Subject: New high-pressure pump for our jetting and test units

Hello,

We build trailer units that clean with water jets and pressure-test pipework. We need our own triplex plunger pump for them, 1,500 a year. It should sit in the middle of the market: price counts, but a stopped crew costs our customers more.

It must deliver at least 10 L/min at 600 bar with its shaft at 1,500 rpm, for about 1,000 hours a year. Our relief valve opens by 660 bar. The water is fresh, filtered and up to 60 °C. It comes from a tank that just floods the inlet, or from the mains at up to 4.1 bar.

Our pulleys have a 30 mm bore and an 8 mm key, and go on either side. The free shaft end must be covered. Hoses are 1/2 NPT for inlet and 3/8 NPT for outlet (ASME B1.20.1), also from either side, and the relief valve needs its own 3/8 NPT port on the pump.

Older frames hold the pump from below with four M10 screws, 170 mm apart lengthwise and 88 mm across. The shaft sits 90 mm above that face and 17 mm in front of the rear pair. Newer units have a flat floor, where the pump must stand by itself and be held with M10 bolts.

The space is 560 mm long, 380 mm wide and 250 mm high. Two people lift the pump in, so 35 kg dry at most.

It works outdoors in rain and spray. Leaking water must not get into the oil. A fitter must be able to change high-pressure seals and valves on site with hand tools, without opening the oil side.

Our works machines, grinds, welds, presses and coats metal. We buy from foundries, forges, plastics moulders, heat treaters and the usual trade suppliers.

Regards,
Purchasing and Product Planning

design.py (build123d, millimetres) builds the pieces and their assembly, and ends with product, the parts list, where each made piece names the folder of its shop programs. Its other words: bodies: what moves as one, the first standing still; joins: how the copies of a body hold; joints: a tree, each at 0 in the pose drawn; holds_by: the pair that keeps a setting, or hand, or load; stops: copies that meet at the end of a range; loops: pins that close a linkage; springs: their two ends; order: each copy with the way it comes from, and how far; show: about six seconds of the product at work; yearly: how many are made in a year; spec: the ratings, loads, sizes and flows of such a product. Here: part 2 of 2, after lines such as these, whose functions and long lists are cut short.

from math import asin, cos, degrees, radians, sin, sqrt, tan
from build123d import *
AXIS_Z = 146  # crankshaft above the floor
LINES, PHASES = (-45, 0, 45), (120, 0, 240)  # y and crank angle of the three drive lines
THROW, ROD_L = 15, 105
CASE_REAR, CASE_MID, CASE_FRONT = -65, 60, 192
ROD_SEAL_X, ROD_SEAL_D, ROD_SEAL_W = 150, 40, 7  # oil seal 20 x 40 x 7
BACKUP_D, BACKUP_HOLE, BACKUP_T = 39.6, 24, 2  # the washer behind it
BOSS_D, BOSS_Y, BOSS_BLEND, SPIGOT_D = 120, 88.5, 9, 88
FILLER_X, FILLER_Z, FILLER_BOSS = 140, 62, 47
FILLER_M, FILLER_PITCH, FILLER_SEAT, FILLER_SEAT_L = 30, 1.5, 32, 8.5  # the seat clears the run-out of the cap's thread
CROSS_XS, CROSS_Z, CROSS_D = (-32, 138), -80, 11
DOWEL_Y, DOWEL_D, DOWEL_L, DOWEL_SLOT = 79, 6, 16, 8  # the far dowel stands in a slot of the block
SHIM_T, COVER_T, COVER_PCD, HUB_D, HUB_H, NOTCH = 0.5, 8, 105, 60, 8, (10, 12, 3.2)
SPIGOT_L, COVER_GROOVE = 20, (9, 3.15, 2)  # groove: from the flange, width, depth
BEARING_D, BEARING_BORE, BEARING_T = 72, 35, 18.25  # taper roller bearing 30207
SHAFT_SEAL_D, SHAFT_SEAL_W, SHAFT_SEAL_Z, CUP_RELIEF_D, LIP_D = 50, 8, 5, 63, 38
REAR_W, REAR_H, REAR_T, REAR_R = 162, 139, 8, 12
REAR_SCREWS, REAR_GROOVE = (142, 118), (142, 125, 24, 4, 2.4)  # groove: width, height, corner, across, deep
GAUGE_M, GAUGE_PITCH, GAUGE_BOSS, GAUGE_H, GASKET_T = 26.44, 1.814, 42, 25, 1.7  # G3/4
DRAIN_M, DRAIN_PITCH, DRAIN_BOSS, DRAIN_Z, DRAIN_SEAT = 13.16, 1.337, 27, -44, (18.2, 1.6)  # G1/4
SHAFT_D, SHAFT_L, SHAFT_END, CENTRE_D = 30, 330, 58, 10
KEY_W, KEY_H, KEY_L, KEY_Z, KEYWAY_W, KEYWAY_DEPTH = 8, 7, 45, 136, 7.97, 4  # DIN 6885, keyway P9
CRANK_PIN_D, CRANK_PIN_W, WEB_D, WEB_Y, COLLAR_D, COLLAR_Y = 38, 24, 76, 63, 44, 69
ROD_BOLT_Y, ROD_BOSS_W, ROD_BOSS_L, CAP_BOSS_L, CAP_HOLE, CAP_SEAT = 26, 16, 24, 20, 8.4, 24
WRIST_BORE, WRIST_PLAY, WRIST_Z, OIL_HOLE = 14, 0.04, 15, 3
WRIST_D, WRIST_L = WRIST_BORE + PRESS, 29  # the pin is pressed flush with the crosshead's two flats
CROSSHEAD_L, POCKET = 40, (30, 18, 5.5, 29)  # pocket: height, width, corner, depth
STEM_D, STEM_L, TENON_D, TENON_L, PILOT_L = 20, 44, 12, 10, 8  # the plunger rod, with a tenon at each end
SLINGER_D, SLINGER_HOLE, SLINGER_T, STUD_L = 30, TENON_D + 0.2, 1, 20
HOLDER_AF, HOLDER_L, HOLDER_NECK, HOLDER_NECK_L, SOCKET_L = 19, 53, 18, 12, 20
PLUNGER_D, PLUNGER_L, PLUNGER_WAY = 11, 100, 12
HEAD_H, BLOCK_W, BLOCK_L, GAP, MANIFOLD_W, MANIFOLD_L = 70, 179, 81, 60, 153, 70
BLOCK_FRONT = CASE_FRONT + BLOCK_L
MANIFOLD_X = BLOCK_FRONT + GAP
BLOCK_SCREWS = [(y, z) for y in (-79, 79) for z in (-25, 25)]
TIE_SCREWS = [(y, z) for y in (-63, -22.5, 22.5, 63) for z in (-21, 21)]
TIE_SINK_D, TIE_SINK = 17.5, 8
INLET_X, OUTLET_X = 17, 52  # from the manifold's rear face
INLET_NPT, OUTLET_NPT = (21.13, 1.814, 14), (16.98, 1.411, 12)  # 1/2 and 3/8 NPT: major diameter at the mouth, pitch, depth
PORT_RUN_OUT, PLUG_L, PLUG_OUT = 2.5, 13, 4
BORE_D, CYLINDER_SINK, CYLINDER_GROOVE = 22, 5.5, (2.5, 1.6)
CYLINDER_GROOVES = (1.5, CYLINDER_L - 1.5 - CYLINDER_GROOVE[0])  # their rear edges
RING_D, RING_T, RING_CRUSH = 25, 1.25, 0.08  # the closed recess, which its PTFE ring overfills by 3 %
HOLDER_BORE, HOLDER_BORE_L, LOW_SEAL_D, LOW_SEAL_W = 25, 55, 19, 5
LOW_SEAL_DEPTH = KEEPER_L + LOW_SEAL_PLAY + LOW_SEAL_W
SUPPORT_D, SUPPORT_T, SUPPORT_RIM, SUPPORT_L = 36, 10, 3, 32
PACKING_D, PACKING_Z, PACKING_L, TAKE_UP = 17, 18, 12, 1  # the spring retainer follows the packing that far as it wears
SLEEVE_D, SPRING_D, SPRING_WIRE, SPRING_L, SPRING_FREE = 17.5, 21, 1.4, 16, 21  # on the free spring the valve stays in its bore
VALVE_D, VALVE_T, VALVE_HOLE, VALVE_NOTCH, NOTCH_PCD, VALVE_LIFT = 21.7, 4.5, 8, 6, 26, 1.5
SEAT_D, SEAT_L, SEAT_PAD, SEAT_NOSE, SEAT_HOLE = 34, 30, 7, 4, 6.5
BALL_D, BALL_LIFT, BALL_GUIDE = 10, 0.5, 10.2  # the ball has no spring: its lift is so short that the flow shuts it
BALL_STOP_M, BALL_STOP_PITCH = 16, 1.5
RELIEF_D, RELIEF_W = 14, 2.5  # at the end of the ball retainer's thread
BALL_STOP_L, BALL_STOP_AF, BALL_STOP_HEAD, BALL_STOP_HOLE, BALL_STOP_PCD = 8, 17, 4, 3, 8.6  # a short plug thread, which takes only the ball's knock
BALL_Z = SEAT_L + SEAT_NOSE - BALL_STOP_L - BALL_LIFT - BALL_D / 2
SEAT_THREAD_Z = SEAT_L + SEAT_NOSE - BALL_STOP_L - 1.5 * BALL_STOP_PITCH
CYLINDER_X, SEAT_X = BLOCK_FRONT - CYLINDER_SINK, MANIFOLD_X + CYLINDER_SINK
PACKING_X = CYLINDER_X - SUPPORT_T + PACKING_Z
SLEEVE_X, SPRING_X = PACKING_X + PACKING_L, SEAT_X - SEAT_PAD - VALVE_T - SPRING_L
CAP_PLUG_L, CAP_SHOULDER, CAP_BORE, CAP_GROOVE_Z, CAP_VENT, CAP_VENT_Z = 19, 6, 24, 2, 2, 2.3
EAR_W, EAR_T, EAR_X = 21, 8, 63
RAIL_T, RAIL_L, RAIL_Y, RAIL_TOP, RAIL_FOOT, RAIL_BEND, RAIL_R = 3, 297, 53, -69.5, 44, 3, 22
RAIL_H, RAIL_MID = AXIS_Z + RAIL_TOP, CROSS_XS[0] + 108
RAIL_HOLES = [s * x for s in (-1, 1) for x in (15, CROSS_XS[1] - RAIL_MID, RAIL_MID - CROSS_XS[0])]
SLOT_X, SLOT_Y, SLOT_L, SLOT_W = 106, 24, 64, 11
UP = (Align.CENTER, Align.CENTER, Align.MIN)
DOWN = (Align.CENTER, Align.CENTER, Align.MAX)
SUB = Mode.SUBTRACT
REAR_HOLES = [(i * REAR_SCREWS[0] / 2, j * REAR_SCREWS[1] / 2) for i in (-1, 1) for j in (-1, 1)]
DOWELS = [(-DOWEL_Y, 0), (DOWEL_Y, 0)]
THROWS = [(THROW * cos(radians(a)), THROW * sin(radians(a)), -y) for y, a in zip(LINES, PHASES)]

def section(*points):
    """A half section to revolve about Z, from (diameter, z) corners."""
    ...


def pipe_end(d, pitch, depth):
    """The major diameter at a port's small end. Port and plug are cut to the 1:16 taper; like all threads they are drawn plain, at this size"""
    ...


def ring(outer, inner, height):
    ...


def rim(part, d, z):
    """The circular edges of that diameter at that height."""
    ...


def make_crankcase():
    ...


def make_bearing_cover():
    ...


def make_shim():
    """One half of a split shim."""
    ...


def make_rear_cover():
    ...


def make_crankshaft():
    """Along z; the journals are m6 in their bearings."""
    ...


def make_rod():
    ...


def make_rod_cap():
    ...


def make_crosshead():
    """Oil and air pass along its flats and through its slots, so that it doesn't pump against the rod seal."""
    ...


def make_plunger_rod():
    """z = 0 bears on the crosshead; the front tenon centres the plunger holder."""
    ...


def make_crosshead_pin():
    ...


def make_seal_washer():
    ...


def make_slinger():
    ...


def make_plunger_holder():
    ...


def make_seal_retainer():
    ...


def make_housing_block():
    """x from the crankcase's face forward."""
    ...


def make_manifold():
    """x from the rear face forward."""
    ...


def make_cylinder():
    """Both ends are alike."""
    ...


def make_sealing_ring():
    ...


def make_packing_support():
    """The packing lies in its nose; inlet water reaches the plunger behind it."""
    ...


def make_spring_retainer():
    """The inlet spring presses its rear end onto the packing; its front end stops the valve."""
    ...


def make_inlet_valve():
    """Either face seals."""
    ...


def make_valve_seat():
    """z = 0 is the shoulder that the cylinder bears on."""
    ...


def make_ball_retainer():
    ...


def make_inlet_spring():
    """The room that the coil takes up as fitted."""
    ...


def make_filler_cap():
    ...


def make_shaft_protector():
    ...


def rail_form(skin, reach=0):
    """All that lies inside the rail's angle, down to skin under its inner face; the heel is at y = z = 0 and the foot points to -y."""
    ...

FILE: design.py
def make_rail():
    with BuildPart() as p:
        add(rail_form(RAIL_T))
        add(rail_form(0, 5), mode=SUB)
        tips = p.edges().filter_by(Axis.Y).group_by(Axis.Z)[-1] + p.edges().filter_by(Axis.Z).group_by(Axis.Y)[0]
        fillet(tips, RAIL_R)
        with Locations(Plane.XZ), Locations([(x, AXIS_Z + CROSS_Z) for x in RAIL_HOLES]):
            Hole(CROSS_D / 2)
        with BuildSketch(), Locations((-SLOT_X, -SLOT_Y), (SLOT_X, -SLOT_Y)):
            SlotOverall(SLOT_L, SLOT_W)
        extrude(amount=RAIL_T, mode=SUB)
    return p.part


# Bought parts

def make_socket_screw(length):
    """ISO 4762 M10."""
    with BuildPart() as p:
        Cylinder(8, 10, align=UP)
        chamfer(rim(p, 16, 10), 0.9)
        Cylinder(5, length, align=DOWN)
        with BuildSketch(Plane.XY.offset(10)):
            RegularPolygon(4, 6, major_radius=False)
        extrude(amount=-5.5, mode=SUB)
    return p.part


def hexagon_head(af, height):
    with BuildPart() as p:
        with BuildSketch():
            RegularPolygon(af / 2, 6, major_radius=False)
        extrude(amount=height)
        revolve(section((0, 0), (af, 0), (1.2 * af, af / 16), (1.2 * af, height - af / 16), (af, height), (0, height)), Axis.Z, mode=Mode.INTERSECT)
    return p.part


def make_hex_screw(d, length, recess=False):
    """ISO 4017; those of the covers have a cross recess."""
    af, height = {6: (10, 4), 8: (13, 5.3), 10: (16, 6.4)}[d]
    with BuildPart() as p:
        add(hexagon_head(af, height))
        Cylinder(d / 2, length, align=DOWN)
        if recess:
            with Locations((0, 0, height)):
                for angle in (0, 90):
                    Box(0.85 * d, 0.18 * d, 0.35 * d, rotation=(0, 0, angle), align=DOWN, mode=SUB)
    return p.part


def make_nut():
    with BuildPart() as p:
        add(hexagon_head(16, 8.4))
        Hole(5)
    return p.part


def make_lock_washer(outer, inner, thick):
    with BuildPart() as p:
        add(ring(outer, inner, thick))
        Box(outer, 0.8, thick, align=(Align.MIN, Align.CENTER, Align.MIN), mode=SUB)
    return p.part


def make_pin(d, length):
    with BuildPart() as p:
        Cylinder(d / 2, length, align=UP)
        chamfer(p.edges().filter_by(GeomType.CIRCLE), 0.6)
    return p.part


def make_key():
    with BuildPart() as p:
        with BuildSketch():
            SlotOverall(KEY_L, KEY_W)
        extrude(amount=KEY_H)
    return p.part


def make_o_ring(bore, cord):
    return Torus((bore + cord) / 2, cord / 2)


def make_rear_o_ring():
    with BuildPart() as p:
        with BuildSketch(mode=Mode.PRIVATE) as loop:
            RectangleRounded(*REAR_GROOVE[:3])
        with BuildSketch(Plane.XZ), Locations((REAR_GROOVE[0] / 2, 0)):
            Circle(1.5)
        sweep(path=loop.wire())
    return p.part


def make_lip_seal(shaft, outer, width):
    """The lip faces z = 0."""
    with BuildPart() as p:
        revolve(section((outer, 0), (outer, width), (shaft + 1, width), (shaft + 1, 3), (shaft - 0.6, 1.5), (shaft + 1, 0.5), (shaft + 4, 0.5),
                        (shaft + 4, width - 2), (outer - 5, width - 2), (outer - 5, 0)), Axis.Z)
    return p.part


def make_u_seal(outer, width):
    """A plunger seal whose two lips face +z, drawn as they stand free."""
    middle = (outer + PLUNGER_D) / 2
    with BuildPart() as p:
        revolve(section((PLUNGER_D + 0.1, 0), (outer - 0.1, 0), (outer + 0.5, width), (outer - 1.3, width), (middle + 2, 1.2), (middle - 2, 1.2),
                        (PLUNGER_D + 1.3, width), (PLUNGER_D - 0.5, width)), Axis.Z)
    return p.part


def make_bearing_cone():
    """With its rollers."""
    with BuildPart() as p:
        revolve(section((BEARING_BORE, 0), (50, 0), (66, 2.5), (58.3, 17), (BEARING_BORE, 17)), Axis.Z)
    return p.part


def make_bearing_cup():
    with BuildPart() as p:
        revolve(section((65.8, BEARING_T - 15), (BEARING_D, BEARING_T - 15), (BEARING_D, BEARING_T), (57.8, BEARING_T)), Axis.Z)
    return p.part


def make_oil_gauge():
    with BuildPart() as p:
        add(hexagon_head(36, 6))
        Cylinder(GAUGE_M / 2, 11, align=DOWN)
        with Locations((0, 0, 3)):
            Cylinder(10, 14, align=DOWN, mode=SUB)
    return p.part


def make_drain_plug():
    with BuildPart() as p:
        add(hexagon_head(21, 7))
        Cylinder(DRAIN_M / 2, 11, align=DOWN)
    return p.part


def make_pipe_plug(npt, key):
    """With a hexagon socket; z = 0 is the mouth of its port."""
    with BuildPart() as p:
        with Locations((0, 0, PLUG_OUT)):
            Cylinder(pipe_end(*npt) / 2, PLUG_L, align=DOWN)
        with BuildSketch(Plane.XY.offset(PLUG_OUT)):
            RegularPolygon(key / 2, 6, major_radius=False)
        extrude(amount=-PLUG_L / 2, mode=SUB)
    return p.part


def wrist_x(angle):
    """Where the crosshead pin is at that crank angle."""
    return THROW * cos(radians(angle)) + sqrt(ROD_L ** 2 - (THROW * sin(radians(angle))) ** 2)


def ahead(x, y=0, z=0):
    """A place whose z points toward the manifold."""
    return Location((x, y, AXIS_Z + z), (0, 90, 0))


def along(x):
    return [ahead(x, y) for y in LINES]


def up(z):
    return Pos(0, 0, z)


if __name__ == "__main__":
    case = up(AXIS_Z)
    near, far = case * Rot(90, 0, 0), case * Rot(-90, 0, 0)
    covers = [side * up(BOSS_Y + SHIM_T) for side in (near, far)]
    cover_screws = [c * at * up(COVER_T) for c in covers for at in PolarLocations(COVER_PCD / 2, 4, 45)]
    ear_screws = [covers[0] * at * up(COVER_T + EAR_T) for at in PolarLocations(COVER_PCD / 2, 2)]
    rear = case * Plane((CASE_REAR, 0, 0), (0, -1, 0), (-1, 0, 0)).location
    rods = [near * Location(t, (0, 0, -degrees(asin(t[1] / ROD_L)))) for t in THROWS]
    rod_screws = [r * Location((-CAP_BOSS_L, y, 0), (0, -90, 0)) for r in rods for y in (-ROD_BOLT_Y, ROD_BOLT_Y)]
    slides = [ahead(wrist_x(a) - WRIST_Z, y) for y, a in zip(LINES, PHASES)]
    stems = [s * up(CROSSHEAD_L + STEM_L) for s in slides]
    cross = [near * Pos(x, CROSS_Z, RAIL_Y + RAIL_T) for x in CROSS_XS]
    filler = case * Pos(FILLER_X, 0, FILLER_Z)

    crankcase, crankshaft, rear_cover = make_crankcase(), make_crankshaft(), make_rear_cover()

    bearing_cover, shim, rod, rod_cap, crosshead = make_bearing_cover(), make_shim(), make_rod(), make_rod_cap(), make_crosshead()
    holder, retainer, cylinder, support = make_plunger_holder(), make_seal_retainer(), make_cylinder(), make_packing_support()

    sleeve, valve, seat, ball_retainer, rail = make_spring_retainer(), make_inlet_valve(), make_valve_seat(), make_ball_retainer(), make_rail()
    washer_6, washer_8, washer_10 = ring(12, 6.4, 1.6), ring(16, 8.4, 1.6), ring(20, 10.5, 2)
    lock_6, lock_8, lock_10 = make_lock_washer(11.8, 6.1, 1.6), make_lock_washer(14.8, 8.1, 2), make_lock_washer(18.1, 10.2, 2.2)

    assembly = Compound(children=[
        case * crankcase,  # Crankcase-1
        *[ahead(CASE_FRONT - DOWEL_L / 2, y) * make_pin(DOWEL_D, DOWEL_L) for y, _ in DOWELS],  # Dowel
        near * crankshaft,  # Crankshaft-1
        far * Plane((SHAFT_D / 2 - KEYWAY_DEPTH, 0, KEY_Z), (0, 0, 1), (1, 0, 0)).location * make_key(),  # Key-1
        *[side * up(COLLAR_Y) * make_bearing_cone() for side in (near, far)],  # Bearing cone
        *[side * up(COLLAR_Y) * make_bearing_cup() for side in (near, far)],  # Bearing cup
        *[c * bearing_cover for c in covers],  # Bearing cover
        *[c * Location((0, 0, -SHIM_T), (0, 0, a)) * shim for c in covers for a in (22.5, 202.5)],  # Shim
        *[c * up(-COVER_GROOVE[0] - COVER_GROOVE[1] / 2) * make_o_ring(83.5, 2.5) for c in covers],  # Cover O-ring
        *[c * up(SHAFT_SEAL_Z) * make_lip_seal(BEARING_BORE, SHAFT_SEAL_D, SHAFT_SEAL_W) for c in covers],  # Shaft seal
        *[at * washer_8 for at in cover_screws + ear_screws],  # Washer M8
        *[at * lock_8 for at in rod_screws + [s * up(1.6) for s in cover_screws + ear_screws]],  # Lock washer M8
        *[at * up(3.6) * make_hex_screw(8, 25, True) for at in cover_screws],  # Cover screw
        covers[0] * up(COVER_T) * make_shaft_protector(),  # Shaft protector-1
        *[at * up(3.6) * make_hex_screw(8, 30, True) for at in ear_screws],  # Protector screw
        *[r * rod for r in rods],  # Connecting rod
        *[r * Rot(0, 0, 180) * rod_cap for r in rods],  # Rod cap
        *[at * up(2) * make_hex_screw(8, 35) for at in rod_screws],  # Rod screw
        *[s * crosshead for s in slides],  # Crosshead
        *[s * up(CROSSHEAD_L) * make_plunger_rod() for s in slides],  # Plunger rod
        *[s * Location((0, WRIST_L / 2, WRIST_Z), (90, 0, 0)) * make_crosshead_pin() for s in slides],  # Crosshead pin
        *[at * make_seal_washer() for at in along(ROD_SEAL_X - BACKUP_T)],  # Seal washer
        *[at * make_lip_seal(STEM_D, ROD_SEAL_D, ROD_SEAL_W) for at in along(ROD_SEAL_X)],  # Rod seal
        *[at * retainer for at in along(ROD_SEAL_X + ROD_SEAL_W)],  # Seal retainer
        *[s * up(PILOT_L + STUD_L / 2 + SLINGER_T) * Cylinder(3, STUD_L, align=DOWN) for s in stems],  # Plunger stud
        *[s * make_slinger() for s in stems],  # Slinger
        *[s * up(SLINGER_T) * holder for s in stems],  # Plunger holder
        *[s * up(SLINGER_T + HOLDER_L - SOCKET_L) * make_pin(PLUNGER_D, PLUNGER_L) for s in stems],  # Plunger
        case * Pos(CASE_FRONT, 0) * make_housing_block(),  # Housing block-1
        *[at * washer_10 for at in [ahead(BLOCK_FRONT, y, z) for y, z in BLOCK_SCREWS] + cross],  # Washer M10
        *[ahead(BLOCK_FRONT + 2, y, z) * make_socket_screw(100) for y, z in BLOCK_SCREWS],  # Block screw
        *[at * make_u_seal(LOW_SEAL_D, LOW_SEAL_W) for at in along(CYLINDER_X - SUPPORT_T - LOW_SEAL_DEPTH)],  # Low-pressure seal
        *[at * support for at in along(CYLINDER_X - SUPPORT_T)],  # Packing support
        *[at * ring(PACKING_D, PLUNGER_D, PACKING_L) for at in along(PACKING_X)],  # V-packing
        *[at * cylinder for at in along(CYLINDER_X)],  # Cylinder
        *[at * make_o_ring(36.5, 2) for at in along(CYLINDER_X + CYLINDER_GROOVES[0] + CYLINDER_GROOVE[0] / 2)],  # Rear cylinder O-ring
        *[at * make_o_ring(36.5, 2) for at in along(CYLINDER_X + CYLINDER_GROOVES[1] + CYLINDER_GROOVE[0] / 2)],  # Front cylinder O-ring
        *[at * make_sealing_ring() for x in (CYLINDER_X, SEAT_X - RING_T, SEAT_X + SEAT_L) for at in along(x - RING_CRUSH / 2)],  # Sealing ring
        *[at * sleeve for at in along(SLEEVE_X)],  # Spring retainer
        *[at * make_inlet_spring() for at in along(SPRING_X)],  # Inlet spring
        *[at * valve for at in along(SPRING_X + SPRING_L)],  # Inlet valve
        *[at * seat for at in along(SEAT_X)],  # Valve seat
        *[at * Sphere(BALL_D / 2) for at in along(SEAT_X + BALL_Z)],  # Ball
        *[at * ball_retainer for at in along(SEAT_X + SEAT_L + SEAT_NOSE)],  # Ball retainer
        case * Pos(MANIFOLD_X, 0) * make_manifold(),  # Manifold-1
        *[ahead(MANIFOLD_X + MANIFOLD_L - TIE_SINK, y, z) * make_socket_screw(140) for y, z in TIE_SCREWS],  # Manifold screw
        far * Pos(MANIFOLD_X + INLET_X, 0, MANIFOLD_W / 2) * make_pipe_plug(INLET_NPT, 9.5),  # Inlet plug-1
        far * Pos(MANIFOLD_X + OUTLET_X, 0, MANIFOLD_W / 2) * make_pipe_plug(OUTLET_NPT, 7.9),  # Outlet plug-1
        rear * rear_cover,  # Rear cover-1
        rear * up(REAR_GROOVE[4] / 2) * make_rear_o_ring(),  # Rear cover O-ring-1
        *[rear * Pos(x, y, REAR_T) * washer_6 for x, y in REAR_HOLES],  # Washer M6
        *[rear * Pos(x, y, REAR_T + 1.6) * lock_6 for x, y in REAR_HOLES],  # Lock washer M6
        *[rear * Pos(x, y, REAR_T + 3.2) * make_hex_screw(6, 20, True) for x, y in REAR_HOLES],  # Rear screw
        rear * up(GAUGE_H + GASKET_T / 2 - 1) * ring(35, 26.5, 2),  # Gauge gasket-1
        rear * up(GAUGE_H + GASKET_T) * make_oil_gauge(),  # Oil gauge-1
        rear * Pos(0, DRAIN_Z, GAUGE_H - DRAIN_SEAT[1] / 2) * make_o_ring(13.5, 2),  # Drain O-ring-1
        rear * Pos(0, DRAIN_Z, GAUGE_H) * make_drain_plug(),  # Drain plug-1
        filler * make_filler_cap(),  # Filler cap-1
        filler * up(-CAP_GROOVE_Z - CYLINDER_GROOVE[0] / 2) * make_o_ring(28.5, 2),  # Filler O-ring-1
        *[Location((RAIL_MID, way * RAIL_Y, 0), (0, 0, 90 + 90 * way)) * rail for way in (-1, 1)],  # Rail
        *[far * Pos(x, -CROSS_Z, RAIL_Y + RAIL_T) * make_hex_screw(10, 140) for x in CROSS_XS],  # Rail bolt
        *[at * up(2) * lock_10 for at in cross],  # Lock washer M10
        *[at * up(4.2) * make_nut() for at in cross],  # Rail nut
    ])


def copies(name, count):
    return [f"{name}-{n}" for n in range(1, count + 1)]


def made(name, material, finish, **more):
    return {name: {"folder": name.lower().replace(" ", "_"), "material": material, "finish": finish, **more}}


def bought(name, what, finish="stainless steel", **more):
    return {name: {"bought": what, "finish": finish, **more}}


def rubber(name, what):
    return bought(name, what, "black rubber", material="rubber NBR")


def thread(male, d, pitch, start, end):
    return {"male": male, "d": d, "pitch": pitch, "from": [0, 0, start], "to": [0, 0, end]}


def put(names, way, travel, **more):
    return {"put": names, "from": way, "travel": travel, **more}


def point(x, y=0, z=0):
    return [x, y, AXIS_Z + z]


def valves_at(angle):
    """The inlet valve stands open while its plunger retreats, the ball while it advances."""
    draws = [(angle + 30 + a) % 360 > 180 for a in PHASES]
    return {name: lift for n, d in zip(NS, draws) for name, lift in ((f"inlet {n}", VALVE_LIFT * d), (f"outlet {n}", BALL_LIFT * (not d)))}


NS = (1, 2, 3)
FRONT, BACK, NEAR, FAR, ABOVE = [1, 0, 0], [-1, 0, 0], [0, -1, 0], [0, 1, 0], [0, 0, 1]
PAINT = "#85868a paint"  # epoxy powder
BLOCK_STEEL, HARD_STEEL, HARD_HRC = "stainless steel 316", "stainless steel 420", 48
CHAMBER = point(SEAT_X + 5, LINES[0])  # between the two valves of the near cylinder
PUSHED = {f"{name}-{n}": [WEB_D / 2 + 3 - t[0], 0, 0] for n, t in zip(NS, THROWS) for name in ("Connecting rod", "Crosshead", "Plunger rod", "Crosshead pin")}

product = {
    "name": "Triplex plunger pump",
    "yearly": 1500,
    "pieces": {
        **made("Crankcase", "aluminium A356", PAINT),
        **made("Bearing cover", "aluminium A356", PAINT),
        **made("Rear cover", "aluminium A356", PAINT),
        **made("Shim", "stainless steel 316", "stainless steel"),
        **made("Crankshaft", "alloy steel 42CrMo4", "steel"),
        **made("Connecting rod", "aluminium A356", "aluminium"),
        **made("Rod cap", "aluminium A356", "aluminium"),  # screwed to its rod, bored with it and marked as a pair
        **made("Crosshead", "phosphor bronze", "bronze"),
        **made("Plunger rod", "stainless steel 316", "stainless steel"),
        **made("Crosshead pin", "alloy steel 42CrMo4", "steel"),
        **made("Seal washer", "steel DC01", "chrome"),
        **made("Seal retainer", "PP", "white plastic"),
        **made("Slinger", "stainless steel 304", "stainless steel"),
        **made("Plunger holder", "stainless steel 304", "stainless steel"),
        **made("Housing block", BLOCK_STEEL, "stainless steel"),
        **made("Manifold", "stainless steel 1.4462", "stainless steel"),  # duplex, for the stress where its galleries cross
        **made("Cylinder", HARD_STEEL, "stainless steel"),  # supports, cylinders and seats are ground in threes alike within 0.006, so that a pump's three stacks match within 0.02
        **made("Packing support", "phosphor bronze", "bronze"),
        **made("Sealing ring", "PTFE", "white plastic"),
        **made("Spring retainer", "acetal (POM)", "white plastic"),
        **made("Inlet spring", "stainless steel 304", "stainless steel"),
        **made("Inlet valve", HARD_STEEL, "stainless steel"),
        **made("Valve seat", HARD_STEEL, "stainless steel", threads=[thread(False, BALL_STOP_M, BALL_STOP_PITCH, SEAT_L + SEAT_NOSE, SEAT_THREAD_Z)]),
        **made("Ball retainer", HARD_STEEL, "stainless steel", threads=[thread(True, BALL_STOP_M, BALL_STOP_PITCH, -RELIEF_W, -BALL_STOP_L)]),
        **made("Filler cap", "ABS", "#58585c plastic", threads=[thread(True, FILLER_M, FILLER_PITCH, -FILLER_SEAT_L, -CAP_PLUG_L)]),
        **made("Shaft protector", "PP", "#8e8f93 plastic"),
        **made("Rail", "steel DC01", "zinc steel"),
        **bought("Plunger", "ground alumina rod 11 x 100", "white ceramic", material="ceramic", grams=37),
        **bought("Ball", "BALL 10", "white ceramic", material="ceramic"),
        **bought("Bearing cone", "taper roller bearing 30207", "steel"),
        **bought("Bearing cup", "taper roller bearing 30207", "steel"),
        **bought("Key", "parallel key DIN 6885 A 8 x 7 x 45", "steel"),
        **bought("Dowel", "ISO2338 6x16"),
        **bought("Plunger stud", "ROD M6x20"),
        **bought("Block screw", "ISO4762 M10x100"),
        **bought("Manifold screw", "ISO4762 M10x140"),  # class A2-80, drawn up to 21 kN each
        **bought("Cover screw", "ISO4017 M8x25"),  # cover, protector and rear screws have a cross recess and captive washers
        **bought("Protector screw", "ISO4017 M8x30"),
        **bought("Rod screw", "ISO4017 M8x35", "blackened steel"),
        **bought("Rear screw", "ISO4017 M6x20"),
        **bought("Rail bolt", "ISO4017 M10x140", "zinc steel"),
        **bought("Rail nut", "ISO4032 M10", "zinc steel"),
        **bought("Washer M6", "ISO7089 M6"),
        **bought("Washer M8", "ISO7089 M8"),
        **bought("Washer M10", "ISO7089 M10"),
        **bought("Lock washer M6", "spring lock washer DIN 127 B6"),
        **bought("Lock washer M8", "spring lock washer DIN 127 B8"),
        **bought("Lock washer M10", "spring lock washer DIN 127 B10", "zinc steel"),
        **bought("V-packing", "spring-energised V-packing set 11 x 17 x 12, UHMW polyethylene, 700 bar", "white plastic", material="HDPE"),  # its rings, adapters and lip spring as one, as fitted
        **bought("Low-pressure seal", "PTFE lip seal 11 x 19 x 5", "black plastic", material="PTFE", flexible=True),
        **bought("Oil gauge", "oil sight glass G3/4", "clear", material="PC", threads=[thread(True, GAUGE_M, GAUGE_PITCH, 0, -11)]),
        **bought("Drain plug", "hexagon plug G1/4", "chrome", threads=[thread(True, DRAIN_M, DRAIN_PITCH, 0, -11)]),
        # The near ports take the hoses and the top one the system's relief valve; the far pair is plugged
        **bought("Inlet plug", "hexagon socket pipe plug 1/2 NPT, stainless steel 316", threads=[thread(True, pipe_end(*INLET_NPT), INLET_NPT[1], PLUG_OUT, PLUG_OUT - PLUG_L)]),
        **bought("Outlet plug", "hexagon socket pipe plug 3/8 NPT, stainless steel 316, 700 bar", threads=[thread(True, pipe_end(*OUTLET_NPT), OUTLET_NPT[1], PLUG_OUT, PLUG_OUT - PLUG_L)]),
        **rubber("Shaft seal", "radial shaft seal 35 x 50 x 8 NBR"),
        **rubber("Rod seal", "lip seal 20 x 40 x 7 NBR"),
        **rubber("Gauge gasket", "flat gasket G3/4, 26.5 x 35 x 2 NBR"),
        **rubber("Cover O-ring", "ORING 83.5x2.5"),
        **rubber("Rear cover O-ring", "O-ring 154 x 3 NBR"),
        **rubber("Rear cylinder O-ring", "ORING 36.5x2"),
        **rubber("Front cylinder O-ring", "ORING 36.5x2"),
        **rubber("Filler O-ring", "ORING 28.5x2"),
        **rubber("Drain O-ring", "ORING 13.5x2"),
    },
    "bodies": {
        "frame": ["Crankcase-1"],
        "crank": ["Crankshaft-1", "Key-1", *copies("Bearing cone", 2)],
        **{f"rod {n}": [f"Connecting rod-{n}", f"Rod cap-{n}", *copies("Rod screw", 2 * n)[-2:], *copies("Lock washer M8", 2 * n)[-2:]] for n in NS},
        **{f"plunger {n}": [f"{name}-{n}" for name in ("Crosshead", "Plunger rod", "Crosshead pin", "Plunger stud", "Slinger", "Plunger holder", "Plunger")] for n in NS},
        **{f"valve {n}": [f"Inlet valve-{n}"] for n in NS},
        **{f"ball {n}": [f"Ball-{n}"] for n in NS},
    },
    "joins": [
        ["Key-1", "Crankshaft-1", "press"],
        # the oil seals' rubber jackets are 0.2 larger than their seats, and drawn as fitted
        *[[f"{name}-{n}", into, "press"] for n in (1, 2) for name, into in (
            ("Dowel", "Crankcase-1"), ("Bearing cone", "Crankshaft-1"), ("Shaft seal", f"Bearing cover-{n}"))],
        *[[f"Rod seal-{n}", "Crankcase-1", "press"] for n in NS],
        *[[f"{name}-{n}", f"Crosshead-{n}", "press"] for n in NS for name in ("Crosshead pin", "Plunger rod")],
        *[[f"Plunger-{n}", f"Plunger holder-{n}", "glue"] for n in NS],
        *[[f"{a}-{n}", f"{b}-{n}", "glue"] for n in NS for a, b in (  # screwed in with thread locker
            ("Plunger stud", "Plunger rod"), ("Plunger stud", "Plunger holder"), ("Ball retainer", "Valve seat"))],
    ],
    "joints": [
        {"name": "crank", "type": "hinge", "on": "frame", "moves": "crank", "at": point(0), "axis": NEAR},
        *[{"name": f"big end {n}", "type": "hinge", "on": "crank", "moves": f"rod {n}", "at": point(x, -z, y), "axis": NEAR} for n, (x, y, z) in zip(NS, THROWS)],
        *[{"name": f"stroke {n}", "type": "slide", "on": "frame", "moves": f"plunger {n}", "at": point(wrist_x(a), y), "axis": FRONT,
           "range": [wrist_x(180) - wrist_x(a), wrist_x(0) - wrist_x(a)]} for n, y, a in zip(NS, LINES, PHASES)],
        *[{"name": f"inlet {n}", "type": "slide", "on": "frame", "moves": f"valve {n}", "at": point(SEAT_X, y), "axis": BACK,
           "range": [0, VALVE_LIFT], "holds_by": "load"} for n, y in zip(NS, LINES)],
        *[{"name": f"outlet {n}", "type": "slide", "on": "frame", "moves": f"ball {n}", "at": point(SEAT_X + BALL_Z, y), "axis": FRONT,
           "range": [0, BALL_LIFT], "holds_by": "load"} for n, y in zip(NS, LINES)],
    ],
    "loops": [{"between": [f"rod {n}", f"plunger {n}"], "at": point(wrist_x(a), y), "axis": NEAR} for n, y, a in zip(NS, LINES, PHASES)],
    "stops": [{"joint": f"{joint} {n}", "at": at, "between": [f"{a}-{n}", f"{b}-{n}"]} for n in NS for joint, at, a, b in (
        ("inlet", 0, "Inlet valve", "Valve seat"), ("inlet", VALVE_LIFT, "Inlet valve", "Spring retainer"),
        ("outlet", 0, "Ball", "Valve seat"), ("outlet", BALL_LIFT, "Ball", "Ball retainer"))],
    "springs": [{"copy": f"Inlet spring-{n}", "from": ["frame", point(SPRING_X, y)], "to": [f"valve {n}", point(SPRING_X + SPRING_L, y)]} for n, y in zip(NS, LINES)],
    "order": [  # rod screws are drawn up, and the oil is filled, only after the end play is set
        {"put": ["Crankcase-1"]},
        put(copies("Dowel", 2), FRONT, 20),
        *[step for n in NS for step in (
            {"group": f"line {n}", "steps": [{"put": [f"Crosshead-{n}"]}, put([f"Plunger rod-{n}"], FRONT, 20),
                                             put([f"Connecting rod-{n}"], BACK, 40), put([f"Crosshead pin-{n}"], NEAR, 40)]},
            put([f"@line {n}"], BACK, 270))],
        put(["Crankshaft-1"], NEAR, 270, aside=PUSHED),
        *[put(names, [-sqrt(1 - (t[1] / ROD_L) ** 2), 0, t[1] / ROD_L], 100) for n, t in zip(NS, THROWS)
          for names in ([f"Rod cap-{n}"], copies("Lock washer M8", 2 * n)[-2:], copies("Rod screw", 2 * n)[-2:])],

        *[step for n, way in ((1, NEAR), (2, FAR)) for step in (
            put([f"Bearing cone-{n}", f"Bearing cup-{n}"], way, 110),
            {"group": f"cover {n}", "steps": [{"put": [f"Bearing cover-{n}"]}, put([f"Shaft seal-{n}"], [0, -way[1], 0], 40),
                                              put([f"Cover O-ring-{n}"], [0, -way[1], 0], 20)]},
            *[put([half], way, 90) for half in copies("Shim", 2 * n)[-2:]],
            put([f"@cover {n}"], way, 110),
            *[put(copies(name, used + 4 * n)[-4:], way, 40) for name, used in (("Washer M8", 0), ("Lock washer M8", 6), ("Cover screw", 0))])],
        {"group": "back", "steps": [
            {"put": ["Rear cover-1"]}, put(["Rear cover O-ring-1"], FRONT, 10), put(["Gauge gasket-1", "Drain O-ring-1"], BACK, 10),
            put(["Oil gauge-1", "Drain plug-1"], BACK, 20)]},

        put(["@back"], BACK, 20),
        *[put(copies(name, 4), BACK, 50) for name in ("Washer M6", "Lock washer M6", "Rear screw")],
        *[put(copies(name, 3), FRONT, 60) for name in ("Seal washer", "Rod seal", "Plunger stud", "Slinger")],
        *[step for n in NS for step in (
            {"group": f"ram {n}", "steps": [{"put": [f"Plunger holder-{n}"]}, put([f"Plunger-{n}"], FRONT, 30)]}, put([f"@ram {n}"], FRONT, 170))],
        put(copies("Seal retainer", 3), FRONT, 180),
        put(["Housing block-1"], FRONT, 150),
        put(copies("Washer M10", 4), FRONT, 70),
        put(copies("Block screw", 4), FRONT, 160),
        put(copies("Low-pressure seal", 3), FRONT, 100),
        *[step for n in NS for step in (
            {"group": f"gland {n}", "steps": [{"put": [f"Packing support-{n}"]}, put([f"V-packing-{n}"], FRONT, 20), put([f"Sealing ring-{n}"], FRONT, 30)]},
            put([f"@gland {n}"], FRONT, 100),
            {"group": f"cylinder {n}", "steps": [{"put": [f"Cylinder-{n}"]}, put([f"Rear cylinder O-ring-{n}"], BACK, 10),
                                                 put([f"Front cylinder O-ring-{n}"], FRONT, 10)]},
            put([f"@cylinder {n}"], FRONT, 90))],
        *[put(copies(name, 3), FRONT, 60) for name in ("Spring retainer", "Inlet spring", "Inlet valve")],
        {"group": "head", "steps": [
            {"put": ["Manifold-1"]},
            *[step for n in NS for step in (
                {"group": f"seat {n}", "steps": [{"put": [f"Valve seat-{n}"]}, put([f"Ball-{n}"], FRONT, 30), put([f"Ball retainer-{n}"], FRONT, 20),
                                                 put([f"Sealing ring-{n + 3}"], BACK, 15), put([f"Sealing ring-{n + 6}"], FRONT, 15)]},
                put([f"@seat {n}"], BACK, 60))]]},
        put(["@head"], FRONT, 30),
        put(copies("Manifold screw", 8), FRONT, 160),
        put(["Inlet plug-1", "Outlet plug-1"], FAR, 20),
        {"group": "filler", "steps": [{"put": ["Filler cap-1"]}, put(["Filler O-ring-1"], [0, 0, -1], 20)]},
        put(["@filler"], ABOVE, 40),
        put(["Key-1"], FRONT, 20),
        put(["Shaft protector-1"], NEAR, 80),
        *[put(names, NEAR, 100) for names in (copies("Washer M8", 10)[-2:], copies("Lock washer M8", 16)[-2:], copies("Protector screw", 2))],
        put(copies("Rail", 2), [0, 0, -1], 30),
        put(copies("Rail bolt", 2), FAR, 200),
        *[put(names, NEAR, 60) for names in (copies("Washer M10", 6)[4:], copies("Lock washer M10", 2), copies("Rail nut", 2))],
    ],
    "spec": {
        "size": [503, None, None],
        "grams": 29000,
        "mates": [["Manifold-1", "1/2 NPT"], ["Manifold-1", "3/8 NPT"], ["Rear cover-1", "G1/4"], ["Crankcase-1", "M10"]],
        "work": [{"drive": "crank", "by": "motor", "out": "stroke 2", "travel": 2 * THROW, "newtons": 6550, "rated": 118000}],  # 18.5 kW at 1,500 rpm
        "loads": [{"joint": "crank", "newton_metres": 98}, {"in": "Cylinder-2", "bar": 689}, {"in": "Manifold-1", "bar": 689}],
        "flows": [  # suction and discharge
            {"of": "water", "bar": 4.1, "in": point(MANIFOLD_X + INLET_X, 3 - MANIFOLD_W / 2), "out": CHAMBER, "open": {"inlet 1": VALVE_LIFT}, "shut": {"inlet 1": 0}},
            {"of": "water", "bar": 689, "in": CHAMBER, "out": point(MANIFOLD_X + OUTLET_X, 3 - MANIFOLD_W / 2), "open": {"outlet 1": BALL_LIFT}, "shut": {"outlet 1": 0}}],
    },
    "show": [{"move": {"crank": angle, **valves_at(angle)}, "seconds": 0.5, "steady": True} for angle in range(-60, -721, -60)],
}
product["pieces"]["Crankcase"]["threads"] = [{"male": False, "d": FILLER_M, "pitch": FILLER_PITCH, "from": [FILLER_X, 0, FILLER_Z - FILLER_SEAT_L], "to": [FILLER_X, 0, FILLER_Z - CAP_PLUG_L]}]
